I'd like us to build a small underwater ROV with a gripper arm, on a tether but running off its own battery. It's for crews who inspect harbour walls, moorings and dams and now call a diver whenever something has to be picked up. It must work at 300 m and run two hours on a charge; the dives we've logged average 130 W. It has to move and hold itself in every direction, tilt included. The pilot needs a clear view ahead and a view of what the gripper is doing. The arm should carry 1 kg, also when it comes out of the water, and hold round bars from 20 to 60 mm without letting go if the power fails. If the link drops, the propellers and the arm must stop.

One person should be able to lift it, so keep it under 25 kg ready to dive. Packed for the van, it has to fit a case of 700 x 600 x 400 mm inside. It should float close to neutral in the sea and in fresh water. Crews change batteries on a wet deck, so the electronics must stay shut while they do it. The crane point has to take 440 N upwards and 200 N astern, and the tether's fixing 440 N astern. It works with our 7.6 mm tether, which carries Ethernet on one pair.

We'll make about 80 a year. Price it in the middle: a professional tool, but not an offshore work machine. We have the usual subsea workshop with mills, lathes, a router and printers, and outside suppliers for sheet metal, castings, mouldings, coatings, circuit boards and stock subsea parts.

# The design

Depth gives me the first number: 1,025 x 9.81 x 300 is 3.0 MPa on everything dry. The other cases are the pulls on the crane point and the tether, and the arm held level in air with 1 kg in its jaws. That last one loads the shoulder more than the same lift does in water.

**Two dry tubes in a frame that weighs little in water**

One long housing would save two ends, but changing the battery would then open the electronics. I use two. The electronics lie in a 114 mm tube with a dome at the bow, and the pack lies in an 89 mm tube whose axis is 117 mm lower, where its weight steadies the vehicle. Both are drawn 6061 with 5 mm walls. For the larger, the long-tube buckling pressure is 2 x 69,000 / 0.89 x (5/109)³, about 15 MPa, five times the sea's. Turned flanges carry two O-rings each in bores that are skimmed true.

The frame is routed HDPE: 12 mm side plates, decks and bottom, with 20 mm cradles and a 20 mm stern beam. Aluminium plate would be stiffer, but it sinks and the float would have to grow; HDPE is slightly lighter than water. Screws at the plates' edges pull on stainless cross dowels, so no main joint of the frame relies on a thread in plastic.

The float is rigid subsea foam of 250 kg/m³, routed to fit over the electronics tube. I don't lift by the foam. A U-bolt passes through it to a bridge, bent from 8 mm aluminium, that straddles the tube and stands on the decks. Seven 316 bars at the bow, 18 x 45 x 45 mm and 0.29 kg each, partly balance the arm. Two come off for fresh water.

**Thrust in every direction**

Four level thrusters at 45 degrees give surge, sway and yaw. Surge and sway each get 4 x 0.707 = 2.8 thrusters' worth of push, where two fixed ahead and two across would give 2. For heave, two lift thrusters would leave pitch or roll uncontrolled, and a moving arm upsets both. So there are four, 203 mm apart along the vehicle and 270 mm across, and eight in all. Left- and right-handed propellers are paired so that their torques cancel in surge, sway and heave.

The motors are bought flooded outrunners, rated at 0.45 N m with a 0.6 N m peak, in water-lubricated bushes with no shaft seal. How well the propeller loads them is for the tank to show. At 640 sets a year, moulded polycarbonate suits the stator bases, cones and propellers. The nozzle is about 9 mm thick at its mounting, which would sink in a mould, so it is turned from tube. Eight motors at 24 A would draw 192 A from a 90 A pack, so software caps their sum at 80 A.

**An arm that works astern**

An arm at the bow would sit in the camera's picture, and the pilot needs a clear view ahead. I put it on the stern beam, with a camera of its own on the boom. The pilot has to back up to the job, and I accept that. An arm fixed straight aft would make the vehicle about 920 mm long, so it slews through 165 degrees and folds across the stern.

Slew and shoulder use the same bought subsea servo, 4.9 N m rated and 14.7 N m at stall. At the shoulder, 1 kg held 297 mm out takes 1 x 9.81 x 0.297 = 2.9 N m. With the arm's own weight I estimate 4.8 N m. The slew carries no weight while the vehicle is level; at a 12 degree tilt it needs 4.8 x sin 12° = 1.0 N m.

The slew servo's shaft shouldn't carry the arm's tilting moment. A turned hub runs in two flanged acetal bushes in a milled angle bracket and takes weight and moment, while a key and a sliding disc pass torque only. At the yoke, 4 mm pins 18 mm apart carry the torque. At stall that is 14.7 / 0.018 = 820 N on each, or 65 MPa in shear. The boom is two printed PETG halves that clamp the shoulder servo and the gripper. At 80 a year that saves a mould.

**Closing on a bar and staying closed**

A servo directly on a jaw would need 100 N x 64 mm = 6.4 N m, more than its rating, and would let go without power. I use a 28 mm gear motor and an M6 x 1 screw, whose 3.4 degree lead angle locks by friction: even a coefficient of 0.10 holds up to 6.6 degrees. The motor is limited to 0.6 N m, which I estimate gives 950 to 1,270 N in the push rod, depending on the grease. On the jaws' 16 mm levers, 950 N makes 15.2 N m in all. The bar lies about 64 mm from the lower pivot and 90 mm from the upper, and both jaws press on it equally, so each gives at least 15.2 / 0.154, or about 100 N. The stroke is 7.3 mm, or 1.8 s at 240 rpm.

A double-row angular contact bearing takes the thrust both ways: 3.25 kN static against 1.27 kN. When the jaws open, the rod's collar stops on a polyurethane buffer, so the stall doesn't pass through the pins. At 300 m the sea pushes the 10 mm rod inwards with 3.0 x 78.5 = 240 N, which adds to the grip, brings the pull on the jaws' cross pin to about 1,510 N, and has to be overcome in opening. The jaws are milled 6061 on polymer bushes, in an acetal fork.

**Leads, building and service**

Every lead to the electronics enters through the flat rear cap, which has 19 equal M10 ports. The leads are potted into their fittings, and a nut inside draws each fitting home without twisting its lead. Clips on the cradles keep the forward leads away from the propellers, and the arm's leads have a short loop at the stern. The speed controllers sit under an aluminium tray that carries their heat through a bulkhead into the wet rear flange. Each phase ends in a bullet plug, so a thruster changes without soldering.

The decks are pinned to the cradles first. Then come the two housings, the eye bridge, the stern with its slew drive, the level thrusters, the side plates and bottom, the lift thrusters, the lamps, the float and last the boom. To change the pack, the crew opens the vent, takes out two lock screws, draws the rear end by its handle, unplugs the pack and pulls it out by its strap. Work on the electronics is slower, because the float must come off with its ten screws.

**Check against the brief**

- Depth: the tubes hold by calculation. So does the flat rear cap, 12 mm thick over an 88 mm opening: 1.24 x 3.0 x (44/12)² = 50 MPa, or about 112 MPa where 8.2 of every 18.4 mm is left between ports, against at least 240 to yield; the housings are to be proof-tested at 3.75 MPa. The servos and arm camera are rated to just 300 m. A 30 bar depth sensor would be just past the end of its range there, so this one reads to 100 bar, though perhaps less finely.
- Two hours: 14.8 V x 18 Ah / 130 W = 2.05 h on nominal capacity, with no reserve for cold or ageing, and a loss of 3% already misses the two hours. Before release it needs a larger pack in a longer tube, which aren't in the model yet; then to be tested.
- Motion and views: met in layout. With the thrusters off, I estimate that the vehicle hangs up to 12 degrees stern down or 10 degrees to one side, depending on the arm. Levelling takes about 1.2 N m with empty jaws. 1 kg held straight aft adds up to 9.8 N x 0.6 m, which makes about 7 N m, or 35 N on the lift thrusters' 203 mm spacing. That costs battery, and holding level with a load is to be tested.
- 1 kg in air: to be tested. I estimate 4.8 of 4.9 N m with the arm level and about 4.9 with it raised 12 degrees, so there is no margin.
- Bars of 20 to 60 mm: the jaws' vees are shaped for them; to be tested.
- Power failure: the grip stays shut. The servos have no brakes, so the arm itself can sag in air. Both need power-off brakes, and the shoulder's a rating clearly above 4.9 N m; the arm's weight, balance and folded size then have to be worked out again.
- Lost link: met for the propellers, missed for the arm. The arm's supply switches off and the thrusters' pulses end, but a loaded arm can still sag.
- Mass: the budget is 18 kg, 16 for the vehicle and 2 for the arm. My fuller estimate with ballast, foam and leads is 21.6 kg. Both are under 25 kg; to be weighed.
- Case: met with the present servos, about 620 x 540 x 360 mm folded, with the shackle and the boom's leads.
- Neutral float: about neutral in both waters by estimate; to be trimmed in a tank.
- Battery change with the electronics shut: met.
- Crane point: a 4 mm bridge would reach about 128 MPa at 440 N, against a yield near 160. That is too close for a lift, so it is 8 mm thick. Each leg of the U-bolt pulls with 220 N, 48 mm from the bridge's wall, and 31 mm of width is left beside the holes: 220 x 48 / (31 x 8² / 6) = 32 MPa. The bridge and decks are to be proof-loaded, also at 200 N astern.
- Tether fixing: 440 N on a 6 mm pin in 11 mm of HDPE is 6.7 MPa; to be proof-pulled. The rear cap has a port for the 7.6 mm tether, and a one-pair Ethernet board sits behind it.
- 80 a year: met with these processes; only the thruster pieces need moulds. Price: not costed; parts, outside work and shop hours have to be added up before release.

The model that follows still has the 18 Ah pack and the arm servos without brakes. Both hold up its release, the servos because someone could be hurt.

design.py (build123d, millimetres) builds the pieces and their assembly, and ends with product, the parts list, where each made piece names the folder of its shop programs. Its other words: bodies: what moves as one, the first standing still; joins: how the copies of a body hold; joints: a tree, each at 0 in the pose drawn; holds_by: the pair that keeps a setting, or hand, or load; stops: copies that meet at the end of a range; loops: pins that close a linkage; couples: gears, screws, belts and cables; cables: drawn only; order: each copy with the way it comes from, and how far; show: about six seconds of the product at work; slack: loose by nature, but captive; yearly: how many are made in a year; spec: the ratings, loads, sizes and flows of such a product; drives: what moves each axis; tools: tool points with their payload; balances: it walks, flies, swims or balances. Part 1 of 4:

FILE: design.py
"""Eight-thruster inspection ROV with a gripper arm at the stern. The bow is toward -y, port toward +x."""

from math import cos, pi, radians, sin, tan

from build123d import *


# ---------------------------------------------------------------- sizes
# ISO metric coarse threads; clearance holes to ISO 273
PITCH = {2: 0.4, 2.5: 0.45, 3: 0.5, 4: 0.7, 5: 0.8, 6: 1.0, 8: 1.25, 10: 1.5}
CLEAR = {2: 2.4, 2.5: 2.9, 3: 3.4, 4: 4.5, 5: 5.5, 6: 6.6, 8: 9}
LEAD_IN, BOND = 0.5, 0.1
DOWEL_PIN, BACKING_T, WASHER = 4, 3, (12, 4.3, 1)  # ISO 2338 pins, backing plates and ISO 7093 washers

# Frame
LENGTH, WIDTH, HEIGHT, PLATE, EDGE_R = 520, 390, 290, 12, 2
BOW, STERN, INNER = -LENGTH / 2, LENGTH / 2, WIDTH / 2 - PLATE
DECK_Z, BOTTOM_Z = 178, 17
DECK_TOP, BOTTOM_TOP = DECK_Z + PLATE, BOTTOM_Z + PLATE
SIDE_OUTLINE = [(BOW, 0, 34), (198, 0, 40), (STERN, 68, 40), (STERN, HEIGHT, 16), (-198, HEIGHT, 14), (BOW, 224, 30),
                (BOW, 168, 40), (BOW + 6, 150, 40), (BOW + 6, 66, 40), (BOW, 50, 30)]
SIDE_WINDOW = [(-200, 43, 10), (188, 43, 12), (234, 92, 16), (234, 172, 8), (-196, 172, 12), (-220, 150, 14), (-220, 64, 12)]
LIFT_Z, LIFT_Y = 245, (-90, 113)
HAND_SLOTS, HAND_SLOT_H = [(-174, -110), (-70, 94), (131, 186)], 31
TIE_SLOTS, TIE_SLOT_H = [(-132, -50, 205), (76, 158, 205), (-110, -32, 23), (64, 136, 23)], 5
DECK_SCREW_Y, BOTTOM_SCREW_Y = (-216, -168, -4, 41, 195, 226), (-171, 17, 188)
FLOAT_SCREWS = [(-17, 211), (2, 211), (24, 211), (43, 211), (217, 258)]
SPARE_HOLE, SHACKLE_HOLE = (-175, 271), (249, 212)
SHACKLE_D, SHACKLE_JAW, SHACKLE_LENGTH, SHACKLE_RECESS = 6, 12, 24, (32, 1)  # a stock dee shackle; the plate is thinned for its jaw
DOWEL_D, DOWEL_LENGTH, DOWEL_IN, DOWEL_BORE_DEPTH = {5: 10, 4: 8}, 12, 16, 27  # M5 and M4 cross dowels
HDPE_PRESS = 0.1  # dowels and pins stay where they are pushed
DOWEL_BORE = {size: d - HDPE_PRESS for size, d in DOWEL_D.items()}
DECK_INNER, DECK_NOTCH = 60, 100
NOSE_PLAN = [(INNER, -251), (132, -251), (68, -198)]
BOTTOM_BOW, BOTTOM_STERN, BOTTOM_BULGE = -202, 208, 246
WASH_HOLE, WASH_X, WASH_Y = (100, 104, 38), 118, (-104, 122)
GRIP_SLOT, GRIP_SLOT_Y = (130, 22), -172
BEAM_Y, BEAM_T, BEAM_TOP, TENON_Z, TENON_H, BEAM_SCREW_X = 237, 20, 280, 258, 12, 145
BEAM_MIDDLE, BEAM_AFT = BEAM_Y + BEAM_T / 2, BEAM_Y + BEAM_T
# Bars of 290 g offset the arm, and leave the vehicle about neutral in the sea; two come off for fresh water. The spare holes are for trimming
BALLAST_SIZE = (18, 45, 45)
BALLAST_HOLES = [(s * x, y) for y in (-179, -26) for s in (-1, 1) for x in (73, 92, 111, 130)]
BALLAST_AT = BALLAST_HOLES[:7]

# Housings behind the dome ring
MAIN_Z, MAIN_Y, MAIN_LENGTH, MAIN_OD, MAIN_BORE, SKIM = 202, -181, 298, 114, 104, 1.5
MAIN_END = MAIN_Y + MAIN_LENGTH
BATTERY_Z, BATTERY_Y, BATTERY_LENGTH, BATTERY_OD, BATTERY_BORE = 85, -124, 220, 89, 79
MAIN_FLANGE = dict(bore=MAIN_BORE + SKIM, od=126, circle=116, inside=88, face_ring=95)
BATTERY_FLANGE = dict(bore=BATTERY_BORE + SKIM, od=102, circle=94, inside=63, face_ring=70)
FLANGE_T, SPIGOT, SPIGOT_PLAY, LOCK_AT, MOUTH = 10, 26, 0.1, 5, 9
CORD, GROOVE_W, GROOVE_DEPTH, GROOVE_AT = 3, 4, 2.4, (13.5, 20.5)
FACE_CORD, FACE_GROOVE_W, FACE_GROOVE_DEPTH = 2, 2.7, 1.5
SMALL_GROOVE_W = 2.65
CAP_SCREWS, MAIN_CAP_T, BATTERY_CAP_T, CAP_PILOT = 6, 10, 8, 2
HANDLE_T, HANDLE_W, HANDLE_HALF, HANDLE_FOOT, HANDLE_H = 3, 16, 34, 53, 38
DOME_R, DOME_WALL, DOME_BRIM, DOME_RING_LIP, DOME_RING_GAP = 48, 5, 108, 4, 0.3
PORT_D, PORT_HOLE, PORT_SEAT_D, PORT_SEAT_DEPTH, PORT_CORD, PORT_NUT_H = 10, 10.2, 13.6, 1.2, 1.5, 4
PORTS = [(r * cos(radians(a)), r * sin(radians(a))) for r, angles in ((35.5, range(15, 360, 30)), (18.5, range(0, 360, 60)), (0, [0])) for a in angles]
BATTERY_PORTS = [(-18, -10), (18, -10), (18, 10)]  # plus, minus, vent
PLUG_AF, PLUG_BRIM, PLUG_HEAD, PLUG_CUP, PLUG_SHANK, PLUG_THREAD, PLUG_BORE, POTTING_BORE = 13, (16, 2), 7, (12, 11), 18, 12, 6, 8.5
CELL_D, CELL_LENGTH, CELL_EDGE_R, PAD_T, PAD_BORE, PAD_GAP = 74, 159, 2, 6, 56, 20
RIBS, RIB_T, RIB_ARC, RIB_LENGTH = 4, 2, 16, 140
PULL_W, PULL_T, PULL_LOOP = 15, 1, (24, 29)
CRADLE_Y, CRADLE_T, LINER, LINER_FITTED, STRAP_WALL = (-52, 75), 20, 1.5, 1.2, 8
MAIN_STRAP_X, MAIN_EAR, BATTERY_STRAP_X, BATTERY_EAR, EAR_OVER = 74, 20, 60, 16, 7
CRADLE_PIN_X, CRADLE_PIN_LENGTH, STRAP_DOWEL_IN = 66, 16, 12
STRAP_DOWELS = [(s * x, z) for x, z in ((MAIN_STRAP_X, DECK_Z - STRAP_DOWEL_IN), (BATTERY_STRAP_X, BATTERY_Z + STRAP_DOWEL_IN)) for s in (1, -1)]

# P-clips for the leads
LOOM_D, ARM_LOOM_D, SERVO_LEAD_D, GRIP_LEAD_D, CLIP_W, CLIP_T, CLIP_TAB = 13, 10, 5, 4, 9, 1, 4.5
WAIST_X, LOOM_SCREW_Z, BEAM_CLIP_AT, BOOM_CLIP_AT = 46, 136, (-25, 268), (-23.5, 38)

# Float: heights of its crown and its wings at even steps from the bow; the last row holds to the stern
FLOAT_ROWS = [(215, 182), (240, 211), (260, 234), (274, 250), (282, 262), (286, 272), (288, 279), (289, 282), (289, 283)]
FLOAT_BOW, FLOAT_STEP, CROWN_HALF, WING_DROOP = -270, 20, 150, 7
FLOAT_HALF, FLOAT_STERN, FLOAT_NOTCH, FLOAT_EDGE_R, FLOAT_CORNER_R, CUT_OUT = INNER - 0.3, BEAM_Y - 2, 192, 6, 10, 110
ARCH_END_R, DISH_D, DISH_DEPTH = 8, 120, 4
DISH_R = (DISH_D ** 2 / 4 + DISH_DEPTH ** 2) / (2 * DISH_DEPTH)
DISH_Z = FLOAT_ROWS[-1][0] - DISH_DEPTH + DISH_R
# The arch over the tube and over its leads, and its wider lengths over the dome, the rear flange and the straps: from y, to y, radius
ARCHES = [(BOW, MAIN_END + 25, 59), (MAIN_END, STERN, 47)]
COLLARS = [(-220, MAIN_Y + 11, 65), (MAIN_END - 11, MAIN_END + 27, 65), *[(y - 15, y + 15, 67.5) for y in CRADLE_Y]]
TRIM_BAYS = [(-132, 132, -190, -166, 30), (106, 170, -229, -166, 30), (-170, -106, -229, -166, 30)]  # x, y, depth; they vent into the arch
VAULT, VAULT_TOP, VAULT_R, HEAD_ROOM = (146, 48), 277, 11, (29, 4)
EAR_ROOM, FOOT_ROOM, ROOM_R = (166, 24, 26), (194, 46, 12), 5.5  # across, along, deep
SLEEVE_D, SLEEVE_BORE, SLEEVE_LENGTH = 10, 10.1, 14
EYE_Y, EYE_Z, EYE_LEG, EYE_ROD, EYE_SPAN, EYE_THREAD = 3, 299, 39, 8, 32, 26
BRIDGE_W, BRIDGE_T, BRIDGE_BEND, BRIDGE_HALF, BRIDGE_FOOT, BRIDGE_TOP, BRIDGE_SCREW = 40, 8, 12, 60, 94, 276, (85, 11)
BRIDGE_BACKING = (30, 44)

# Lamps
LAMP_D, LAMP_LENGTH, LAMP_X, LAMP_Y, LAMP_Z = 37, 70, 159, -256, 54
LAMP_SCREW_Y, LAMP_SCREW_Z, LAMP_BRACKET_W, LAMP_WALL, LAMP_SLIT, LAMP_CLAMP_AT = (-241, -221), 38, 32, 5, 2, 26
LAMP_TILT = (-10, 25)  # the forward screw's slot, about the aft screw

# Thruster: z along the shaft toward the nose, the mounting flat toward +x
NOZZLE_R, NOZZLE_HALF, THROAT_R, MOUNT_FLAT, MOUNT_CIRCLE = 50, 23, 39, 48, 19
NOSE_TIP, TAIL_TIP, POD_R, POD_WALL = 71, -42, 20, 2.4
BASE_Z, BASE_TOP, FOOT_T, FOOT_W, FOOT_R, FOOT_END, ARM_T = 17, 28, 2.5, 8, 44.3, 48, 3.6
TAIL_Z, TAIL_RING_R, STRUT_T, FOOT_PLAY = -12.5, 44, 2.2, 0.2
SHAFT_D, BUSH_SEAT, BUSH_LENGTH, TUBE_D, TUBE_END, END_PLAY = 5, 7, 5, 11, -1, 0.2
BUSH_D, BUSH_BORE = 7.06, 5.1  # as sold for a 7 H7 seat, in which the bore closes to 5.06
INSERT_D, INSERT_LENGTH, PILOT_D, VENT_D, VENT_CIRCLE = 4, 6, 2.4, 4, 16
STATOR_D, STATOR_H, ROTOR_D, ROTOR_BASE, COLLAR_H = 29, 16, 36, 5, 6
ROTOR_FLOOR = TUBE_END - 1 - END_PLAY
ROTOR_END = ROTOR_FLOOR - ROTOR_BASE
NOSE_SCREW_R, NOSE_FLOOR, PROP_SCREW_R, LEAD_AT, LEAD_Z, LEAD_D = 13, 2.5, 9.5, (13, 0), 33, 6.3
PROP_R, PROP_PITCH, BLADES, BLADE_H, BLADE_Z, BLADE_T, BLADE_EDGE, BLADE_ROOT = 38, 80, 3, 14, 7.5, 3.2, 1.2, 14
LEVEL_X, LEVEL_Y, LEVEL_ANGLE = 126, (-205, 215), 45
LIFT_X = INNER - MOUNT_FLAT

# Electronics
BULKHEAD_D, BULKHEAD_T, BULKHEAD_CIRCLE, TRAY_W, TRAY_T, TRAY_LENGTH, TRAY_SCREW_X = 103, 4, 95, 94, 6, 234, 30
TRAY_REAR = MAIN_END - SPIGOT - BULKHEAD_T
TRAY_FRONT = TRAY_REAR - TRAY_LENGTH
STANDOFF, STACK, PCB = 6, 12, 1.6
COMPUTER_Y, COMPUTER_HOLES = -80, (49, 58)  # Raspberry Pi pattern
MODEM_Y, MODEM_HOLES = -112, (56, 36)
POWER_Y, POWER_BOARD, POWER_CORNER_R, POWER_HOLES = 22, (80, 100), 3, (72, 92)
POWER_PLUGS = {"battery": (-26, 6), "starboard lamp": (-32.5, 33), "port lamp": (-21, 33), "arm camera": (-10.5, 33), "slew": (1.5, 33), "shoulder": (15.5, 33),
               "gripper": (30, 33), "pulses": (0, 46), "aft probe": (20, 46), "5 V": (-18, -44), "signals": (2, -44), "fore probe": (21, -44)}
ESC_SIZE, ESC_X, ESC_Y, ESC_PAD_T, TIE_W, TIE_T = (16.6, 32, 6), (-30.5, -13.5, 13.5, 30.5), (-70, -32), 0.5, 4, 1.2
BULLET_D, BULLET_LENGTH, BULLET_SLEEVE, PHASE_X, PHASE_Y = 3.5, 7, (5, 8), (-5.5, 0, 5.5), 12  # 3.5 mm bullet plugs, and their sockets on a speed controller
BLOCK_X, BLOCK_Y, BLOCK_SCREWS, SHUNT_Y, SHUNT_SCREWS, PROBE_AT, FITTING_T = 28, 38, 62, 55, 26, 42, 4
DOME_Y = MAIN_Y - FLANGE_T - DOME_WALL
MOUNT_SCREW_X, SERVO_EARS, EAR_FACE, HORN_FACE, HORN_SCREWS = 12, (-8, 20), 3, 17, 12
CAMERA_HOLES, CAMERA_PLATE, CAMERA_FACE = 28, 15, 21  # 32 mm board camera

# Arm: x along the arm from the shoulder, z up
SERVO_SIZE, SERVO_NOSE, HORN_D, HORN_H, HORN_CIRCLE, SERVO_SCREWS, SERVO_GLAND = (62, 32, 48), 17, 26, 6, 18, (18, 28), 30
ARM_X, ARM_Z, ARM_HEADING = 22, 303, 25
BRACKET_ANGLE, BRACKET_LEG, BRACKET_T, BRACKET_W, BRACKET_SCREWS = (80, 80, 12), 64, 10, 44, 28
ARM_Y = BEAM_AFT + BRACKET_T + SERVO_SIZE[0] - SERVO_NOSE
YOKE_T, YOKE_W, YOKE_DROP, YOKE_HALF = 4, 40, 46, SERVO_SIZE[2] / 2 + HORN_H
IDLER_ROOM = 3  # the yoke's idler leg stands this much further out, so that the boom slides on and off the horn pins
IDLER_D, IDLER_HEAD, IDLER_SHANK, IDLER_HEAD_T = 12, 18, HORN_H + IDLER_ROOM + YOKE_T + 1, 2
SLEW_BUSH, SLEW_FLANGE, SLEW_BUSH_LENGTH, SLEW_PRESS, SLEW_PLAY = (32, 36), (40, 2), 4.5, 0.06, 0.2
HUB_H, HUB_ROOF, HUB_ROOM, HUB_CIRCLE, HORN_PIN_LENGTH, HORN_GAP = 21, 7.5, 28, 22, 8, 0.5
SLEW_KEY, SLEW_DISC_T, SLEW_TENON, KEY_PLAY, KEY_FLOAT = (26, 8, 4), 7, (24, 6, 5), 0.06, 1  # the slew's Oldham coupling
PIN_PRESS, PIN_SLIDE, PIN_SLOT = 0.02, 0.03, 1  # reamed under and over the pins' size, and the travel in a slot
SHELF_Z = ARM_Z - YOKE_DROP - SLEW_FLANGE[1] - SLEW_PLAY / 2
SLEW_Z = ARM_Z - YOKE_DROP - HUB_H - HORN_GAP
BRACKET_BOLTS = [(ARM_X + s * BRACKET_SCREWS / 2, SHELF_Z - BRACKET_T / 2) for s in (1, -1)]
SLEW_SCREWS = [(ARM_X + i * SERVO_SCREWS[0] / 2, SLEW_Z - (SERVO_SIZE[2] + j * SERVO_SCREWS[1]) / 2) for i in (1, -1) for j in (1, -1)]
BOOM_HALF, BOOM_GAP, BOOM_WALL, BOOM_SCREW_SINK = 28, 1, 3, 6
BOOM_SEAM, BOOM_SEAM_Z = (1.5, 0.75), 31.5  # wide, deep
LEAD_NOTCH, LEAD_NOTCH_AT = (12, 7), (41, 0, 28)
BOOM_OUTLINE = [(-31, -21, 8), (46, -21, 10), (58, -30, 10), (131, -30, 6), (131, 30, 6), (114, 30, 6), (106, 23, 4), (94, 23, 4), (86, 48, 6), (-31, 48, 6)]
BOOM_SCREWS = [(-23.5, 8), (28, 38), (78, 24), (78, -23), (123, 23), (123, -23)]
ARM_CAMERA, ARM_CAMERA_AT, ARM_CAMERA_SCREWS, ARM_CAMERA_WALL = (24, 50), (134, BOOM_HALF + 14, -23.5), (92, 110), 10
GRIP_TAIL, GRIP_TUBE_D, GRIP_BORE, GRIP_FLANGE_T, GRIP_COLLAR, COLLAR_D = 66, 36, 30, 6, 4, 39
LID_T, LID_BRIM, LID_SEAL = 10, 3, (GRIP_TAIL + 6.5, GRIP_BORE - 3.1)  # the groove's place and root
GRIP_MOUTH = GRIP_TAIL + LID_BRIM
HEAD_X, HEAD_LENGTH, HEAD_D, HEAD_BORE, HEAD_CIRCLE, HEAD_SPIGOT = 144, 81, 56, 42, 49, 10
HEAD_END, HEAD_SEAL = HEAD_X + HEAD_LENGTH, (HEAD_X + 4, HEAD_BORE - 3.1)  # the groove's place and root
MOTOR_X, MOTOR_D, MOTOR_LENGTH, MOTOR_SHAFT, MOTOR_PILOT, MOTOR_CIRCLE, MOTOR_PLATE_T, MOTOR_PLATE_CIRCLE = 158, 28, 62, 6, 13, 22, 4, 35
MOTOR_SINK = 6.8  # ISO 10642 M3
MOTOR_TAB, MOTOR_TAB_AT, DRIVER_D, DRIVER_X, DRIVER_PLUG = (2.8, 0.5, 5), 5, 29, MOTOR_X - MOTOR_LENGTH - 2, (7.5, 0)
MOTOR_SHAFT_END, SHAFT_FLAT, PLATE_GAP = MOTOR_X + 11, 0.5, 0.3  # the plate stands off its floor, and so clamps the bearing
COUPLING_X, COUPLING, COUPLING_HUB, COUPLING_DOG, COUPLING_GAP = 162.5, (15, 16), 4.5, (4, 2.7), 0.3  # Oldham coupling 15 x 16
COUPLING_END = COUPLING_X + COUPLING[1]
BEARING_X, BEARING, BEARING_PITCH_D, BEARING_SHOULDER, SPACER_BORE = 181, (10, 26, 12), 18, 20, 22  # 3000 double-row angular contact bearing
SCREW_TAIL, SCREW_COLLAR_D, SCREW_TIP, SCREW_NECK, SCREW_RELIEF = 172, 13, 215, 4.7, (192.5, 194.5)
ROD_D, ROD_X, ROD_THREAD, ROD_SEALS, ROD_SEAL_ROOT, BLADE_W, BLADE_LENGTH, BLADE_NOSE = 10, 201, 19, (216, 221), 13.2, 5, 23, 8
ROD_COLLAR, ROD_LEAD_IN, BUFFER_T, BUFFER_BORE = (18, 2.5), (0.6, 2), 3, 9.6
PIVOT_X, PIVOT_Z, PIVOT_D, JAW_T, JAW_HUB_R = HEAD_END + 28, 16, 6, 20, 7.5
LEVER_T, LEVER_W, LEVER_R, FINGER_T, FINGER_AT = 7, 22, 9, 10, 11
JAW_BUSH, JAW_BUSH_OVER = (6, 8, 10), 0.06  # a stock polymer bush, sold so much over its seat, in which its bore closes to size
SLIDE_BLOCK, SLIDE_BLOCK_R, SLIDE_PLAY, SLIDE_TRAVEL = 9, 1.6, 0.1, (-0.3, 1.3)
CARRIER_SIZE, CARRIER_BASE, CARRIER_SCREWS, JAW_PLAY, FORK_R = (44, 36, 46), 8, 32, 0.2, 5.5
PIVOT_SEAT = PIVOT_D - 0.1  # the pivot pins are tight in the carrier, so that the jaws turn on their bushes
CARRIER_GROOVES, CARRIER_GROOVE = (10, 16), (3, 1)
# The jaws' faces have shallow opposed vees, which seat a round bar of 20 to 60 mm
UPPER_JAW = [(30, 6, 20), (52, -1, 8), (78, -16, 12), (97, -42, 4), (72, -76, 3), (65.5, -68, 3), (59, -50, 6), (42, -39, 3), (38, -34, 4), (41, -14, 6), (24, -JAW_HUB_R, 12)]
LOWER_JAW = [(JAW_HUB_R, -18, 8), (20.5, -28, 3), (31, -44, 6), (48, -49, 3), (52, -52, 3), (44, -62, 3), (0, -33, 12), (-20, -36, 12), (-35, -64, 4), (-49, -60, 4),
             (-36, -28, 14), (-JAW_HUB_R, -17, 5)]
JAW_SHUT, JAW_OPEN = -7.35, 18
ROD_TRAVEL = [PIVOT_Z * tan(radians(angle)) for angle in (JAW_SHUT, JAW_OPEN)]
ROD_STOP = round(ROD_X + ROD_COLLAR[1] + BUFFER_T + ROD_TRAVEL[1], 1)
PIN_HEAD, PIN_PLAY, PIN_GRIP, PIN_END, GUIDE_W = (9, 1.5), 0.05, CARRIER_SIZE[1] + 0.3, 1.5, PIVOT_D + 0.6
CIRCLIP, CIRCLIP_GROOVE_W = (5, 11, 0.7), 0.75  # DIN 6799: groove, outside, thickness

UP, DOWN = (Align.CENTER, Align.CENTER, Align.MIN), (Align.CENTER, Align.CENTER, Align.MAX)
SIDES = (1, -1)


# ---------------------------------------------------------------- drawing aids
def frame(origin, z, x=None):
    """A place by its origin and the way its z axis points."""
    return Location(Plane(origin=origin, x_dir=x, z_dir=z))


def circle_of(count, diameter, start=0):
    return [(diameter / 2 * cos(radians(start + 360 * i / count)), diameter / 2 * sin(radians(start + 360 * i / count))) for i in range(count)]


def corners_of(size, x=0, y=0):
    return [(x + i * size[0] / 2, y + j * size[1] / 2) for i in SIDES for j in SIDES]


def both_sides(half):
    """An outline that is symmetric about x = 0, from its right half."""
    return half + [(-x, *rest) for x, *rest in reversed(half) if x]


def outline(corners, plane=Plane.XY):
    """A sketch from corners (x, y) or (x, y, radius)."""
    turn = sum(a[0] * b[1] - a[1] * b[0] for a, b in zip(corners, corners[1:] + corners[:1]))
    with BuildSketch() as sketch:
        Polygon(*[c[:2] for c in (corners if turn > 0 else corners[::-1])], align=None)
        for x, y, r in (c for c in corners if len(c) > 2 and c[2]):
            fillet(sketch.vertices().sort_by_distance((x, y, 0))[0], r)
    return plane * sketch.sketch


def turned(profile, mode=Mode.ADD):
    """Revolves a profile of (radius, z) corners about z."""
    revolve(outline(profile, Plane.XZ), Axis.Z, mode=mode)


def holes(diameter, depth, places, z=0):
    """Holes that run down from each place: a point (x, y) at height z, or a Location."""
    with Locations(*[p if isinstance(p, Location) else (*p, z) for p in places]):
        Cylinder(diameter / 2, depth, align=DOWN, mode=Mode.SUBTRACT)


def tapped(size, depth, places, z=0):
    """Blind threads, drilled three pitches deeper."""
    holes(size, depth, places, z)
    holes(size - PITCH[size], depth + 3 * PITCH[size], places, z)


def mount_holes(x, y, angle=0):
    return [(x + u, y + v) for u, v in circle_of(4, MOUNT_CIRCLE, angle)]


def dowel_holes(stations, sides):
    """Cross dowel bores in a flat plate, and the screw holes that meet them from its edges."""
    holes(DOWEL_BORE[5], PLATE, [(s * (INNER - DOWEL_IN), y) for s in sides for y in stations], PLATE)
    holes(CLEAR[5], DOWEL_BORE_DEPTH, [frame((s * INNER, y, PLATE / 2), (s, 0, 0)) for s in sides for y in stations])


# ---------------------------------------------------------------- frame
def make_side_plate():
    """x runs aft, y up."""
    with BuildPart() as plate:
        with BuildSketch():
            add(outline(SIDE_OUTLINE))
            add(outline(SIDE_WINDOW), mode=Mode.SUBTRACT)
            for start, end in HAND_SLOTS:
                with Locations(((start + end) / 2, LIFT_Z - 2)):
                    RectangleRounded(end - start, HAND_SLOT_H, 7, mode=Mode.SUBTRACT)
        extrude(amount=PLATE)
        fillet(plate.faces().filter_by(Plane.XY).edges(), EDGE_R)
        with BuildSketch():
            for start, end, z in TIE_SLOTS:
                with Locations(((start + end) / 2, z)):
                    SlotOverall(end - start, TIE_SLOT_H)
            with Locations((BEAM_Y + PLATE / 2, TENON_Z)):
                SlotCenterToCenter(TENON_H, PLATE + 0.5, rotation=90)
            with BuildLine(mode=Mode.PRIVATE) as swing:
                CenterArc((LAMP_SCREW_Y[1], LAMP_SCREW_Z), LAMP_SCREW_Y[1] - LAMP_SCREW_Y[0], 180 + LAMP_TILT[0], LAMP_TILT[1] - LAMP_TILT[0])
            SlotArc(swing.edge(), CLEAR[4])
        extrude(amount=PLATE, mode=Mode.SUBTRACT)
        holes(CLEAR[5], PLATE, [(y, DECK_Z + PLATE / 2) for y in DECK_SCREW_Y] + [(y, BOTTOM_Z + PLATE / 2) for y in BOTTOM_SCREW_Y], PLATE)
        holes(CLEAR[5], PLATE, [SPARE_HOLE], PLATE)
        holes(CLEAR[SHACKLE_D], PLATE, [SHACKLE_HOLE], PLATE)
        holes(*SHACKLE_RECESS, [frame((*SHACKLE_HOLE, 0), (0, 0, -1))])
        holes(CLEAR[4], PLATE, FLOAT_SCREWS + [(LAMP_SCREW_Y[1], LAMP_SCREW_Z)], PLATE)
        holes(CLEAR[3], PLATE, [p for y in LIFT_Y for p in mount_holes(y, LIFT_Z)], PLATE)
    return plate.part


def make_deck_plate():
    """The port deck; turned over, it is the starboard one."""
    corner, shoulder, throat = NOSE_PLAN
    with BuildPart() as deck:
        with BuildSketch():
            add(outline([corner, (*shoulder, 50), (*throat, 4), (throat[0], MAIN_Y + 6, 4), (DECK_INNER, MAIN_Y + 16, 6),
                         (DECK_INNER, MAIN_END - 16, 6), (throat[0], MAIN_END - 6, 6),
                         (throat[0], 168, 10), (92, 188, 10), (92, BEAM_AFT, 8), (INNER, BEAM_AFT)]))
            with Locations(*[(INNER, y) for y in LIFT_Y]):
                SlotCenterToCenter(2 * MOUNT_FLAT, DECK_NOTCH, mode=Mode.SUBTRACT)
        extrude(amount=PLATE)
        dowel_holes(DECK_SCREW_Y, [1])
        holes(CLEAR[3], PLATE, [p for y in LEVEL_Y for p in mount_holes(LEVEL_X, y, LEVEL_ANGLE)], PLATE)
        holes(CLEAR[4], PLATE, [(MAIN_STRAP_X, y) for y in CRADLE_Y], PLATE)
        holes(DOWEL_PIN - HDPE_PRESS, PLATE, [(CRADLE_PIN_X, y) for y in CRADLE_Y], PLATE)
        holes(CLEAR[4], PLATE, [(BRIDGE_SCREW[0], EYE_Y + s * BRIDGE_SCREW[1]) for s in SIDES], PLATE)
        holes(CLEAR[5], PLATE, [(BEAM_SCREW_X, BEAM_MIDDLE)], PLATE)
    return deck.part


def make_bottom_plate():
    with BuildPart() as plate:
        with BuildSketch():
            add(outline(both_sides([(INNER, BOTTOM_BOW), (INNER, BOTTOM_STERN), (90, BOTTOM_BULGE, 120)])))
            with Locations(*[(s * WASH_X, y) for s in SIDES for y in WASH_Y]):
                RectangleRounded(*WASH_HOLE, mode=Mode.SUBTRACT)
            with Locations((0, GRIP_SLOT_Y)):
                SlotOverall(*GRIP_SLOT, mode=Mode.SUBTRACT)
            with Locations(*[(0, y) for y in (-76, 14, 104)]):  # drains under the battery
                RectangleRounded(70, 64, 20, mode=Mode.SUBTRACT)
        extrude(amount=PLATE)
        dowel_holes(BOTTOM_SCREW_Y, SIDES)
        holes(CLEAR[5], PLATE, BALLAST_HOLES, PLATE)
    return plate.part


def make_stern_beam():
    """x across, y up, and its aft face on z = 0. Its tenons lie in the side plates and it stands on the decks."""
    low, high, tip = TENON_Z - TENON_H / 2, TENON_Z + TENON_H / 2, INNER + PLATE - 4
    with BuildPart() as beam:
        with BuildSketch():
            add(outline(both_sides([(162, DECK_TOP), (162, 230, 8), (INNER, 230), (INNER, low), (tip, low), (tip, high), (INNER, high), (INNER, BEAM_TOP)])))
            with Locations(*[(s * INNER, z) for s in SIDES for z in (low - 3.5, high + 3.5)]):  # cutter reliefs at the tenons
                Circle(3.5, mode=Mode.SUBTRACT)
            with Locations((-82, 238), (102, 238)):
                RectangleRounded(70, 40, 12, mode=Mode.SUBTRACT)
        extrude(amount=BEAM_T)
        with Locations(*[(s * (INNER + PLATE / 2), TENON_Z, 0) for s in SIDES]):
            Box(PLATE, 2 * TENON_H, BEAM_T - PLATE, align=UP, mode=Mode.SUBTRACT)
        feet = [s * BEAM_SCREW_X for s in SIDES]
        holes(DOWEL_BORE[5], (BEAM_T + DOWEL_LENGTH) / 2, [frame((x, DECK_TOP + DOWEL_IN, 0), (0, 0, -1)) for x in feet])
        holes(CLEAR[5], DOWEL_BORE_DEPTH, [frame((x, DECK_TOP, BEAM_T / 2), (0, -1, 0)) for x in feet])
        holes(CLEAR[4], BEAM_T, SLEW_SCREWS, BEAM_T)
        holes(CLEAR[5], BEAM_T, BRACKET_BOLTS, BEAM_T)
        tapped(4, 10, [BEAM_CLIP_AT], BEAM_T)
    return beam.part


def float_back():
    """The float's top: a low crown over the housing that falls away into the wings, and slopes down to the bow."""
    rows = FLOAT_ROWS + FLOAT_ROWS[-1:] * (LENGTH // FLOAT_STEP + 1 - len(FLOAT_ROWS))
    share = lambda x: (1 + cos(pi * min(abs(x) / CROWN_HALF, 1) ** 1.4)) / 2
    droop = lambda x: WING_DROOP * (x / (WIDTH / 2)) ** 10
    grid = [[(x, FLOAT_BOW + i * FLOAT_STEP, wing + (crown - wing) * share(x) - droop(x)) for x in range(-200, 201, FLOAT_STEP)] for i, (crown, wing) in enumerate(rows)]
    return Face.make_surface_from_array_of_points(grid, tol=0.05, max_deg=3)


def float_plan():
    _, shoulder, throat = NOSE_PLAN
    half = [(*throat, 45), (*shoulder, 50), (FLOAT_HALF, shoulder[1], FLOAT_CORNER_R)]
    for y in LIFT_Y:
        front, back, deepest = y - CUT_OUT / 2, y + CUT_OUT / 2, LIFT_X - CUT_OUT / 2
        half += [(FLOAT_HALF, front, FLOAT_CORNER_R), (deepest, front, NOZZLE_R + 1), (deepest, back, NOZZLE_R + 1), (FLOAT_HALF, back, FLOAT_CORNER_R)]
    half += [(FLOAT_HALF, FLOAT_STERN, FLOAT_CORNER_R), (92, FLOAT_STERN, 20), (56, FLOAT_NOTCH, 40)]
    return outline(both_sides(half), Plane.XY.offset(DECK_TOP))


def sleeve_places():
    return [frame((s * FLOAT_HALF, y, z), (s, 0, 0)) for s in SIDES for y, z in FLOAT_SCREWS]


def float_rooms():
    """Shallow pockets in the underside, for the straps' ears and the eye bridge's feet: y, across, along, deep."""
    return [(y, *EAR_ROOM) for y in CRADLE_Y] + [(EYE_Y, *FOOT_ROOM)]


def archway(front, back, radius):
    """A length of the room over the main housing, with rounded ends."""
    with BuildPart() as room:
        with BuildSketch(Plane.XZ.offset(-back)):
            with Locations((0, MAIN_Z - radius / 2)):
                SlotCenterToCenter(radius, 2 * radius, rotation=90)
        extrude(amount=back - front)
        fillet(room.faces().filter_by(Plane.XZ).edges(), ARCH_END_R)
    return room.part


def make_float():
    """Drawn where it lies on the decks."""
    underside = Plane.XY.offset(DECK_TOP)
    with BuildPart() as foam:
        extrude(float_plan(), HEIGHT + 5 - DECK_TOP)
        extrude(float_back(), 150, dir=(0, 0, -1), mode=Mode.INTERSECT)
        fillet(foam.faces().filter_by(GeomType.BSPLINE).sort_by(SortBy.AREA)[-1].edges(), FLOAT_EDGE_R)
        with Locations(frame((0, EYE_Y, DISH_Z), (0, 1, 0))):
            Sphere(DISH_R, mode=Mode.SUBTRACT)
        for length in ARCHES + COLLARS:  # the arch over the dome runs through to the stern
            add(archway(*length), mode=Mode.SUBTRACT)
        with BuildSketch(underside):  # room for the eye bridge
            with Locations((0, EYE_Y)):
                RectangleRounded(*VAULT, VAULT_R)
        extrude(amount=VAULT_TOP - DECK_TOP, mode=Mode.SUBTRACT)
        for x0, x1, y0, y1, deep in TRIM_BAYS:
            extrude(outline([(x, y, VAULT_R) for x, y in ((x0, y0), (x1, y0), (x1, y1), (x0, y1))], underside), deep, mode=Mode.SUBTRACT)
        for y, across, along, deep in float_rooms():
            with BuildSketch(underside):
                with Locations((0, y)):
                    RectangleRounded(across, along, ROOM_R)
            extrude(amount=deep, mode=Mode.SUBTRACT)
        with BuildSketch(underside):  # room for the stern thrusters' screws
            with Locations(*[(s * LEVEL_X, LEVEL_Y[1]) for s in SIDES]):
                Circle(HEAD_ROOM[0] / 2)
        extrude(amount=HEAD_ROOM[1], mode=Mode.SUBTRACT)
        with BuildSketch(underside):
            with Locations((0, EYE_Y)):
                SlotCenterToCenter(EYE_SPAN, EYE_ROD + 9)
        extrude(amount=HEIGHT - DECK_TOP, mode=Mode.SUBTRACT)
        holes(SLEEVE_BORE, SLEEVE_LENGTH + 4, sleeve_places())
    return foam.part


def make_sleeve():
    """A threaded sleeve, bonded into the float."""
    with BuildPart() as sleeve:
        r, back = SLEEVE_D / 2, -SLEEVE_LENGTH
        turned([(2, 0), (r, 0), (r, back + LEAD_IN), (r - LEAD_IN, back), (2, back)])
    return sleeve.part


def make_lifting_eye():
    """A U-bolt; the centre of its bow is the origin."""
    r = EYE_SPAN / 2
    with BuildPart() as eye:
        with BuildLine(Plane.XZ) as path:
            Line((r, -EYE_LEG), (r, 0))
            ThreePointArc((r, 0), (0, r), (-r, 0))
            Line((-r, 0), (-r, -EYE_LEG))
        with BuildSketch(Plane.XY.offset(-EYE_LEG)):
            with Locations((r, 0)):
                Circle(EYE_ROD / 2)
        sweep(path=path.line)
    return eye.part


def hat_section(t, wall, foot, high, bend):
    """A strip of thickness t whose feet stand on z = 0; wall and foot are measured from its middle, and bend is the inside radius."""
    return outline(both_sides([(wall + t, high, bend + t), (wall + t, t, bend), (foot, t), (foot, 0), (wall, 0, bend + t), (wall, high - t, bend)]), Plane.XZ)


def make_eye_bridge():
    """It stands on the decks, over the main housing."""
    t, high = BRIDGE_T, BRIDGE_TOP - DECK_TOP
    with BuildPart() as bridge:
        extrude(hat_section(t, BRIDGE_HALF, BRIDGE_FOOT, high, BRIDGE_BEND), BRIDGE_W / 2, both=True)
        holes(CLEAR[EYE_ROD], t, [(s * EYE_SPAN / 2, 0) for s in SIDES], high)
        holes(CLEAR[4], t, corners_of([2 * v for v in BRIDGE_SCREW]), t)
    return bridge.part


def make_bridge_backing():
    """Spreads the pull of the lifting eye under a deck."""
    with BuildPart() as plate:
        with BuildSketch():
            RectangleRounded(*BRIDGE_BACKING, 4)
        extrude(amount=BACKING_T)
        holes(CLEAR[4], BACKING_T, [(0, s * BRIDGE_SCREW[1]) for s in SIDES], BACKING_T)
    return plate.part


def make_cradle():
    """Pinned under the decks: the main housing lies in it, and the battery housing is strapped below. The straps' screws go into cross dowels."""
    top, foot, reach = MAIN_STRAP_X + EAR_OVER + 2, BATTERY_STRAP_X + EAR_OVER + 2, STRAP_DOWEL_IN + 8
    with BuildPart() as cradle:
        with BuildSketch():
            add(outline(both_sides([(top, DECK_Z), (top, DECK_Z - 26, 8), (WAIST_X, 146, 6), (WAIST_X, 116, 6), (foot, BATTERY_Z + 26, 8), (foot, BATTERY_Z)])))
            for z, diameter in ((MAIN_Z, MAIN_OD), (BATTERY_Z, BATTERY_OD)):
                with Locations((0, z)):
                    Circle(diameter / 2 + LINER_FITTED, mode=Mode.SUBTRACT)
        extrude(amount=CRADLE_T / 2, both=True)
        holes(DOWEL_BORE[4], (CRADLE_T + DOWEL_LENGTH) / 2, STRAP_DOWELS, CRADLE_T / 2)
        holes(CLEAR[4], reach, [frame((s * MAIN_STRAP_X, DECK_Z, 0), (0, 1, 0)) for s in SIDES])
        holes(CLEAR[4], reach, [frame((s * BATTERY_STRAP_X, BATTERY_Z, 0), (0, -1, 0)) for s in SIDES])
        holes(DOWEL_PIN - HDPE_PRESS, CRADLE_PIN_LENGTH / 2, [frame((s * CRADLE_PIN_X, DECK_Z, 0), (0, 1, 0)) for s in SIDES])
        tapped(4, 9, [frame((s * WAIST_X, LOOM_SCREW_Z, 0), (s, 0, 0)) for s in SIDES])
    return cradle.part


def strap(tube_d, screw_x, drop, ear):
    """An arch over a lined tube at the origin, whose feet reach drop below its centre."""
    r = tube_d / 2 + LINER_FITTED
    with BuildPart() as arch:
        with BuildSketch() as side:
            Circle(r + STRAP_WALL)
            with Locations((0, -drop)):
                Rectangle(2 * (screw_x + EAR_OVER), ear, align=(Align.CENTER, Align.MIN))
                Rectangle(200, 100, align=(Align.CENTER, Align.MAX), mode=Mode.SUBTRACT)
            with Locations((0, -r)):
                SlotCenterToCenter(2 * r, 2 * r, rotation=90, mode=Mode.SUBTRACT)
            fillet([v for v in side.vertices() if abs(v.Y + drop - ear) < 0.01 and abs(v.X) < screw_x], 2.2)
        extrude(amount=CRADLE_T / 2, both=True)
        holes(CLEAR[4], ear, [frame((s * screw_x, ear - drop, 0), (0, 1, 0)) for s in SIDES])
    return arch.part


def make_main_strap():
    return strap(MAIN_OD, MAIN_STRAP_X, MAIN_Z - DECK_TOP, MAIN_EAR)


def make_battery_strap():
    return strap(BATTERY_OD, BATTERY_STRAP_X, 0, BATTERY_EAR)


def ring(outside, inside, height, align=UP):
    with BuildPart() as band:
        Cylinder(outside / 2, height, align=align)
        Cylinder(inside / 2, height, align=align, mode=Mode.SUBTRACT)
    return band.part


def make_main_liner():
    return ring(MAIN_OD + 2 * LINER, MAIN_OD + BOND, CRADLE_T, Align.CENTER)


def make_battery_liner():
    return ring(BATTERY_OD + 2 * LINER, BATTERY_OD + BOND, CRADLE_T, Align.CENTER)


def make_ballast():
    with BuildPart() as bar:
        Box(*BALLAST_SIZE, align=UP)
        tapped(5, 10, [frame((0, 0, 0), (0, 0, -1))])
    return bar.part


def make_lamp_bracket():
    """A slit collar about z; its foot, toward +x, is screwed to the side plate."""
    foot, r, lug = INNER - LAMP_X, LAMP_D / 2 + LAMP_WALL, LAMP_CLAMP_AT + 6
    with BuildPart() as bracket:
        with BuildSketch():
            add(outline([(-r, -r, r - 1), (foot, -r), (foot, 12), (10, r, 4), (10, lug, 2), (-10, lug, 2), (-10, r - 2, 4), (-r, 12, 16)]))
            Circle(LAMP_D / 2, mode=Mode.SUBTRACT)
            Rectangle(LAMP_SLIT, lug, align=(Align.CENTER, Align.MIN), mode=Mode.SUBTRACT)
        extrude(amount=LAMP_BRACKET_W / 2, both=True)
        holes(CLEAR[4], 10, [frame((-10, LAMP_CLAMP_AT, 0), (-1, 0, 0))])
        holes(4, 10, [frame((10, LAMP_CLAMP_AT, 0), (1, 0, 0))])
        tapped(4, 9, [frame((foot, LAMP_SCREW_Z - LAMP_Z, s * (LAMP_SCREW_Y[1] - LAMP_SCREW_Y[0]) / 2), (1, 0, 0)) for s in SIDES])
    return bracket.part


# ---------------------------------------------------------------- housings
def tube(od, bore, length):
    """Drawn tube, bored where it seals, by more than its wall may be off centre. Each mouth is relieved, so that the O-rings pass the lock screws' holes untouched."""
    r, seal = bore / 2, (bore + SKIM) / 2
    mouth = [(od / 2, LEAD_IN), (od / 2 - LEAD_IN, 0), (seal + 0.7, 0), (seal + 0.7, MOUTH - 2), (seal, MOUTH), (seal, SPIGOT + 1), (r, SPIGOT + 3)]
    with BuildPart() as shell:
        turned(mouth + [(x, length - z) for x, z in reversed(mouth)])
        holes(CLEAR[3], od / 2 - r, [frame((s * od / 2, 0, z), (s, 0, 0)) for s in SIDES for z in (LOCK_AT - 1, length - LOCK_AT + 1)])
    return shell.part


def make_main_tube():
    return tube(MAIN_OD, MAIN_BORE, MAIN_LENGTH)


def make_battery_tube():
    return tube(BATTERY_OD, BATTERY_BORE, BATTERY_LENGTH)


def flange(bore, od, circle, inside, face_ring, tray=False):
    """The tube's end is z = 0; the spigot points to -z. Its grooves squeeze the radial O-rings by 20% and the face O-ring by 25%."""
    r, root = (bore - SPIGOT_PLAY) / 2, bore / 2 - GROOVE_DEPTH
    grooves = [p for z in reversed(GROOVE_AT) for p in ((r, -z - GROOVE_W / 2), (root, -z - GROOVE_W / 2), (root, -z + GROOVE_W / 2), (r, -z + GROOVE_W / 2))]
    groove_r = (face_ring + FACE_CORD) / 2
    with BuildPart() as part:
        turned([(inside / 2, -SPIGOT), (r - LEAD_IN, -SPIGOT), (r, -SPIGOT + LEAD_IN), *grooves, (r, 0), (od / 2, 0), (od / 2, FLANGE_T - LEAD_IN),
                (od / 2 - LEAD_IN, FLANGE_T), (inside / 2 + LEAD_IN, FLANGE_T), (inside / 2, FLANGE_T - LEAD_IN)])
        with BuildSketch(Plane.XY.offset(FLANGE_T)):
            Circle(groove_r + FACE_GROOVE_W / 2)
            Circle(groove_r - FACE_GROOVE_W / 2, mode=Mode.SUBTRACT)
        extrude(amount=-FACE_GROOVE_DEPTH, mode=Mode.SUBTRACT)
        holes(3, FLANGE_T, circle_of(CAP_SCREWS, circle, 30), FLANGE_T)
        tapped(3, 5, [frame((s * r, 0, 1 - LOCK_AT), (s, 0, 0)) for s in SIDES])
        if tray:
            tapped(3, 7, [frame((x, y, -SPIGOT), (0, 0, -1)) for x, y in circle_of(4, BULKHEAD_CIRCLE, 45)])
    return part.part


def make_main_flange():
    return flange(**MAIN_FLANGE, tray=True)


def make_battery_flange():
    return flange(**BATTERY_FLANGE)


def cap(sizes, thickness, ports):
    """A flat end with a pilot in its flange. Each port is a plain hole for an M10 fitting and its nut, with a seat that squeezes the O-ring by 20%."""
    r, pilot, back = sizes["od"] / 2, sizes["inside"] / 2 - SPIGOT_PLAY, -CAP_PILOT
    with BuildPart() as lid:
        turned([(0, back), (pilot - LEAD_IN, back), (pilot, back + LEAD_IN), (pilot, 0), (r, 0), (r, thickness - 1), (r - 1, thickness), (0, thickness)])
        holes(CLEAR[3], thickness, circle_of(CAP_SCREWS, sizes["circle"], 30), thickness)
        if ports:
            holes(PORT_HOLE, thickness + CAP_PILOT, ports, thickness)
            holes(PORT_SEAT_D, PORT_SEAT_DEPTH, ports, thickness)
    return lid.part


def make_rear_cap():
    return cap(MAIN_FLANGE, MAIN_CAP_T, PORTS)


def make_battery_front_cap():
    return cap(BATTERY_FLANGE, BATTERY_CAP_T, [])


def make_battery_rear_cap():
    return cap(BATTERY_FLANGE, BATTERY_CAP_T, BATTERY_PORTS)


def make_battery_handle():
    """Under two of the rear cap's screws: it draws the rear end out of the battery tube."""
    with BuildPart() as handle:
        extrude(hat_section(HANDLE_T, HANDLE_HALF, HANDLE_FOOT, HANDLE_H, HANDLE_T), HANDLE_W / 2, both=True)
        holes(CLEAR[3], HANDLE_T, circle_of(2, BATTERY_FLANGE["circle"]), HANDLE_T)
    return handle.part


def make_dome_ring():
    """z = 0 is the flange's face: the ring stands off it, and so presses on the dome's brim."""
    r, top = MAIN_FLANGE["od"] / 2, DOME_WALL + DOME_RING_LIP
    with BuildPart() as clamp:
        turned([(DOME_BRIM / 2 + 0.2, DOME_RING_GAP), (r, DOME_RING_GAP), (r, top - 1), (r - 1, top), (DOME_R + 1, top), (DOME_R + 0.5, top - LEAD_IN),
                (DOME_R + 0.5, DOME_WALL), (DOME_BRIM / 2 + 0.2, DOME_WALL)])
        holes(CLEAR[3], top, circle_of(CAP_SCREWS, MAIN_FLANGE["circle"], 30), top)
    return clamp.part


def make_penetrator():
    """Its round brim lies on z = 0 and shuts the O-ring's seat. A lead is potted into its cup, and a nut on its M10 x 1.5 shank draws it home without turning it."""
    r, (brim, brim_t), top = PORT_D / 2, PLUG_BRIM, PLUG_HEAD + PLUG_CUP[1]
    with BuildPart() as bolt:
        turned([(0, brim_t), (brim / 2, brim_t), (brim / 2, 0), (r, 0), (r, 1 - PLUG_SHANK), (r - 1, -PLUG_SHANK), (0, -PLUG_SHANK)])
        hexagon(PLUG_AF, PLUG_HEAD)
        Cylinder(PLUG_CUP[0] / 2, top, align=UP)
        holes(PLUG_BORE, top + PLUG_SHANK, [(0, 0)], top)
        holes(POTTING_BORE, top - 2, [(0, 0)], top)
    return bolt.part

def make_battery_rib():
    """A strip bonded along the pack. The ribs leave 0.9 mm of play in the tube's raw bore, and air passes between them."""
    with BuildPart() as rib:
        with BuildSketch(Plane.XZ):
            with Locations(((CELL_D + BOND + RIB_T) / 2, 0)):
                Rectangle(RIB_T, RIB_LENGTH)
        revolve(axis=Axis.Z, revolution_arc=RIB_ARC)
    return rib.part


def pull_strap_corners(out=0):
    """One half of the pull strap's inner face, or of a line so far outside it: x, z, radius."""
    side, end, half, r = (CELL_D + BOND) / 2 + out, CELL_LENGTH / 2 + out, PULL_LOOP[0] / 2 + out, CELL_EDGE_R
    return [(side, -end, r + out), (side, end, r + out), (half, end, r + PULL_T - out), (half, end + PULL_LOOP[1], half - r)]


def make_pull_strap():
    """Webbing sewn into a ring round the pack's length, with a loop for a finger at the tube's mouth; drawn without its lap"""
    with BuildPart() as webbing:
        extrude(outline(both_sides(pull_strap_corners(PULL_T)), Plane.XZ), PULL_W / 2, both=True)
        extrude(outline(both_sides(pull_strap_corners()), Plane.XZ), PULL_W / 2, both=True, mode=Mode.SUBTRACT)
    return webbing.part


def make_potting():
    """Epoxy, poured round the lead in a penetrator; drawn solid"""
    top, core, cup = PLUG_HEAD + PLUG_CUP[1], PLUG_BORE / 2 - 0.015, POTTING_BORE / 2 - 0.015
    with BuildPart() as fill:
        turned([(0, -PLUG_SHANK), (core, -PLUG_SHANK), (core, 2), (cup, 2), (cup, top), (0, top)])
    return fill.part


def make_battery_pad():
    """Two on each flange press on the pack's end; the pull strap lies between them, and air passes."""
    with BuildPart() as pad:
        add(ring(BATTERY_BORE - 2, PAD_BORE, PAD_T))
        split(bisect_by=Plane.XZ.offset(PAD_GAP / 2))
    return pad.part


# ---------------------------------------------------------------- thruster
def make_nozzle():
    half, r = NOZZLE_HALF, NOZZLE_R
    with BuildPart() as nozzle:
        turned([(THROAT_R, 12, 16), (46.5, half + 1.5, 2.5), (r, half - 3, 5), (r, -8, 60), (TAIL_RING_R + 2.5, -half), (TAIL_RING_R + 0.05, -half),
                (TAIL_RING_R + 0.05, TAIL_Z), (41.2, TAIL_Z), (THROAT_R, -2, 40)])
        with Locations((MOUNT_FLAT, 0, 0)):
            Box(10, 60, 60, align=(Align.MIN, Align.CENTER, Align.CENTER), mode=Mode.SUBTRACT)
        with BuildSketch(Plane.XY.offset(BASE_Z)):  # seats for the feet of the stator base
            with PolarLocations(FOOT_END + FOOT_PLAY - 10, 4, 45):
                RectangleRounded(20, FOOT_W + FOOT_PLAY, 3)
        extrude(amount=10, mode=Mode.SUBTRACT)
        holes(PILOT_D, 9, circle_of(4, 2 * FOOT_R, 45), BASE_Z)  # for thread-forming screws
        holes(INSERT_D, 12, [frame((MOUNT_FLAT, y, z), (1, 0, 0)) for y, z in mount_holes(0, 0)])
    return nozzle.part


def make_stator_base():
    """Hub, bearing tube and four arms in one moulding, parted at the arms' trailing edges."""
    top, web, r, seat = BASE_TOP, BASE_TOP - 3, POD_R, BUSH_SEAT / 2
    with BuildPart() as arm:
        with BuildSketch(Plane.YZ):
            add(outline([(-ARM_T / 2, BASE_Z), (ARM_T / 2, BASE_Z), (1, top), (-1, top)]))
        extrude(amount=FOOT_R)
        extrude(outline([(r - 2, BASE_Z), (FOOT_R - 3.6, BASE_Z), (FOOT_R - 3.8, BASE_Z + 4), (r + 1, top - 0.5), (r - 2, top - 0.5)], Plane.XZ), 5, both=True, mode=Mode.INTERSECT)
        with BuildSketch(Plane.XY.offset(BASE_Z)):
            with Locations((FOOT_END - 4.5, 0)):
                RectangleRounded(9, FOOT_W, 3)
        extrude(amount=FOOT_T)
        holes(CLEAR[3], FOOT_T, [(FOOT_R, 0)], BASE_Z + FOOT_T)
    with BuildPart() as base:
        turned([(seat, TUBE_END), (TUBE_D / 2 - 0.3, TUBE_END), (TUBE_D / 2, BASE_Z), (TUBE_D / 2 + 1, BASE_Z), (TUBE_D / 2 + 1.15, web), (r - POD_WALL - 0.15, web),
                (r - POD_WALL, BASE_Z), (r + 0.2, BASE_Z), (r, top), (seat, top)])
        with PolarLocations(0, 4, 45):
            add(arm.part)
        with Locations(*[(0, s * NOSE_SCREW_R, web) for s in SIDES]):
            Cone(2.9, 3, 6, align=DOWN)
        with Locations(*[(0, s * NOSE_SCREW_R, top) for s in SIDES]):
            Cone(1.15, 1.25, 9, align=DOWN, mode=Mode.SUBTRACT)
        holes(LEAD_D + 0.3, 3, [LEAD_AT], top)
    return base.part


def ogive(r, height, blunt):
    """The room of a pointed cone of that radius on z = 0, with a round tip."""
    with BuildPart() as cone:
        with BuildSketch(Plane.XZ):
            with BuildLine():
                Bezier((r, 0), (r - 0.4, 0.5 * height), (blunt, height), (0, height))
                Polyline((0, height), (0, 0), (r, 0))
            make_face()
        revolve(axis=Axis.Z)
    return cone.part


def nose_wells():
    with BuildPart() as wells:
        with Locations(*[(0, s * NOSE_SCREW_R, NOSE_FLOOR) for s in SIDES]):
            Cone(2.95, 3.4, 40, align=UP)
    return wells.part


def nose_notch():
    return extrude(outline([(-4, -1), (4, -1), (3.5, 10, 3), (-3.5, 10, 3)], Plane.YZ.offset(12)), 12, mode=Mode.PRIVATE)


def make_nose_cone():
    """Its rim is z = 0. Two wells take the screws, and the lead leaves by a notch."""
    height, wells = NOSE_TIP - BASE_TOP, [(0, s * NOSE_SCREW_R) for s in SIDES]
    skin = ogive(POD_R, height, 5)
    with BuildPart() as cone:
        add(skin)
        add(ogive(POD_R - POD_WALL, height - 3, 3), mode=Mode.SUBTRACT)
        with BuildSketch():
            with Locations(*[(0, s * (NOSE_SCREW_R + 5)) for s in SIDES]):
                SlotCenterToCenter(10, 8.4, rotation=90)
        extrude(amount=34, taper=-1)
        add(skin, mode=Mode.INTERSECT)
        add(nose_wells(), mode=Mode.SUBTRACT)
        holes(3.2, NOSE_FLOOR, wells, NOSE_FLOOR)
        add(nose_notch(), mode=Mode.SUBTRACT)
    return cone.part


def make_tail_cone():
    """Cone, four struts and the ring that is cemented into the nozzle; z = 0 is their front, and the tip is at +z."""
    height, ring_h = TAIL_Z - TAIL_TIP, TAIL_Z + NOZZLE_HALF
    with BuildPart() as strut:
        extrude(outline([(-STRUT_T / 2, 0), (STRUT_T / 2, 0), (0.6, ring_h - 2), (-0.6, ring_h - 2)], Plane.YZ), TAIL_RING_R - 1)
    with BuildPart() as tail:
        add(ogive(POD_R, height, 5))
        turned([(41.2, 0), (TAIL_RING_R, 0), (TAIL_RING_R - 0.1, ring_h), (TAIL_RING_R - 1.3, ring_h)])
        with PolarLocations(0, 4):
            add(strut.part)
        add(ogive(POD_R - POD_WALL, height - 3, 3), mode=Mode.SUBTRACT)
        holes(2, 8, [(2.5, 0)], height)  # lets the air out
    return tail.part


def blade_section(x, hand, up_to=None):
    """A lens across the blade at x, laid at the pitch angle; or the room over its chord, up to a height."""
    c, low, high, lean = hand * BLADE_H * pi * x / PROP_PITCH, BLADE_Z - BLADE_H / 2, BLADE_Z + BLADE_H / 2, tan(radians(4))
    with BuildSketch(Plane.YZ.offset(x)) as lens:
        with BuildLine():
            if up_to:
                Polyline((-c, low), (c, high), (c + hand * lean * (up_to - high), up_to), (-c - hand * lean * (up_to - low), up_to), close=True)
            else:
                ThreePointArc((-c, low + BLADE_EDGE / 2), (0, BLADE_Z + BLADE_T / 2), (c, high + BLADE_EDGE / 2))
                ThreePointArc((c, high - BLADE_EDGE / 2), (0, BLADE_Z - BLADE_T / 2), (-c, low - BLADE_EDGE / 2))
                Line((c, high + BLADE_EDGE / 2), (c, high - BLADE_EDGE / 2))
                Line((-c, low - BLADE_EDGE / 2), (-c, low + BLADE_EDGE / 2))
        make_face()
    return lens.sketch


def over_blade(hand):
    return loft([blade_section(x, hand, BASE_Z + 20) for x in (BLADE_ROOT, 2 * PROP_R)], ruled=True, mode=Mode.PRIVATE)


def propeller(hand):
    """Three blades on a cup that slips over the rotor. Over each blade the cup's draft is reversed, for the mould's upper half."""
    rim, bore = BASE_Z - 1, ROTOR_D / 2 + 0.1
    with BuildPart() as blade:
        loft([blade_section(x, hand) for x in (BLADE_ROOT, PROP_R + 1)], ruled=True)
        Cylinder(PROP_R, 60, mode=Mode.INTERSECT)
    with BuildPart() as relief:
        add(over_blade(hand))
        turned([(0, 0), (POD_R + 0.2, 0), (POD_R - 0.05, rim + 1), (0, rim + 1)], Mode.SUBTRACT)
    with BuildPart() as prop:
        turned([(0, rim), (POD_R + 0.5, rim), (POD_R + 0.1, ROTOR_END - POD_WALL, 1.5), (0, ROTOR_END - POD_WALL)])
        with PolarLocations(0, BLADES):
            add(relief.part, mode=Mode.SUBTRACT)
            add(blade.part)
        turned([(0, rim), (bore + 0.25, rim), (bore, ROTOR_END), (0, ROTOR_END)], Mode.SUBTRACT)
        holes(CLEAR[3], POD_WALL, circle_of(2, 2 * PROP_SCREW_R), ROTOR_END)
        holes(VENT_D, POD_WALL, circle_of(2, VENT_CIRCLE, 90), ROTOR_END)  # over the rotor's vents: air leaves, and water flushes the bushes
    return prop.part


def make_right_propeller():
    return propeller(1)


def make_left_propeller():
    return propeller(-1)


# ---------------------------------------------------------------- electronics
def make_bulkhead():
    with BuildPart() as disc:
        with BuildSketch():
            Circle(BULKHEAD_D / 2)
            for s in SIDES:  # cable ways over and under the tray
                add(outline(both_sides([(41, s * 8, 4), (34, s * 26, 6), (20, s * 36, 6)])), mode=Mode.SUBTRACT)
        extrude(amount=BULKHEAD_T)
        holes(CLEAR[3], BULKHEAD_T, circle_of(4, BULKHEAD_CIRCLE, 45) + [(s * TRAY_SCREW_X, 0) for s in SIDES], BULKHEAD_T)
        holes(3, BULKHEAD_T, [(s * MOUNT_SCREW_X, 0) for s in SIDES] + [(0, s * PROBE_AT) for s in SIDES], BULKHEAD_T)
    return disc.part


def board_holes():
    return corners_of(COMPUTER_HOLES, 0, COMPUTER_Y) + corners_of(POWER_HOLES, 0, POWER_Y)


def modem_holes():
    return corners_of(MODEM_HOLES, 0, MODEM_Y)


def power_part_holes():
    return corners_of((2 * BLOCK_X, BLOCK_SCREWS), 0, BLOCK_Y) + [(s * SHUNT_SCREWS / 2, SHUNT_Y) for s in SIDES]


def make_tray():
    """The computer and the power board stand on top; the tether board, speed controllers, terminal blocks and power sensor hang below.
    It leads the controllers' heat through the rear bulkhead into the flange, which lies in the water."""
    with BuildPart() as tray:
        with BuildSketch():
            with Locations((0, TRAY_FRONT + TRAY_LENGTH / 2)):
                Rectangle(TRAY_W, TRAY_LENGTH)
            with Locations(*[(s * TRAY_W / 2, y) for s in SIDES for y in ESC_Y]):  # notches for the cable ties
                RectangleRounded(16, TIE_W + 5, 2.5, mode=Mode.SUBTRACT)
            with Locations(*[(0, y) for y in ESC_Y]):
                RectangleRounded(10, TIE_W + 5, 2.5, mode=Mode.SUBTRACT)
            with Locations((0, TRAY_FRONT)):  # clears the tips of the camera mount's screws
                RectangleRounded(2 * MOUNT_SCREW_X + 10, 6, 2.5, mode=Mode.SUBTRACT)
            with Locations((0, MODEM_Y - 2)):
                RectangleRounded(36, 46, 8, mode=Mode.SUBTRACT)
            with Locations((0, TRAY_REAR - 8)):  # cable way
                SlotOverall(34, 8, mode=Mode.SUBTRACT)
        extrude(amount=TRAY_T / 2, both=True)
        holes(2.5, TRAY_T, board_holes() + modem_holes(), TRAY_T / 2)
        holes(3, TRAY_T, power_part_holes(), TRAY_T / 2)
        tapped(3, 9, [frame((s * TRAY_SCREW_X, y, 0), (0, way, 0)) for s in SIDES for y, way in ((TRAY_FRONT, -1), (TRAY_REAR, 1))])
    return tray.part


def make_power_board():
    with BuildPart() as board:
        with BuildSketch():
            RectangleRounded(*POWER_BOARD, POWER_CORNER_R)
        extrude(amount=PCB)
        holes(2.7, PCB, corners_of(POWER_HOLES), PCB)
    return board.part
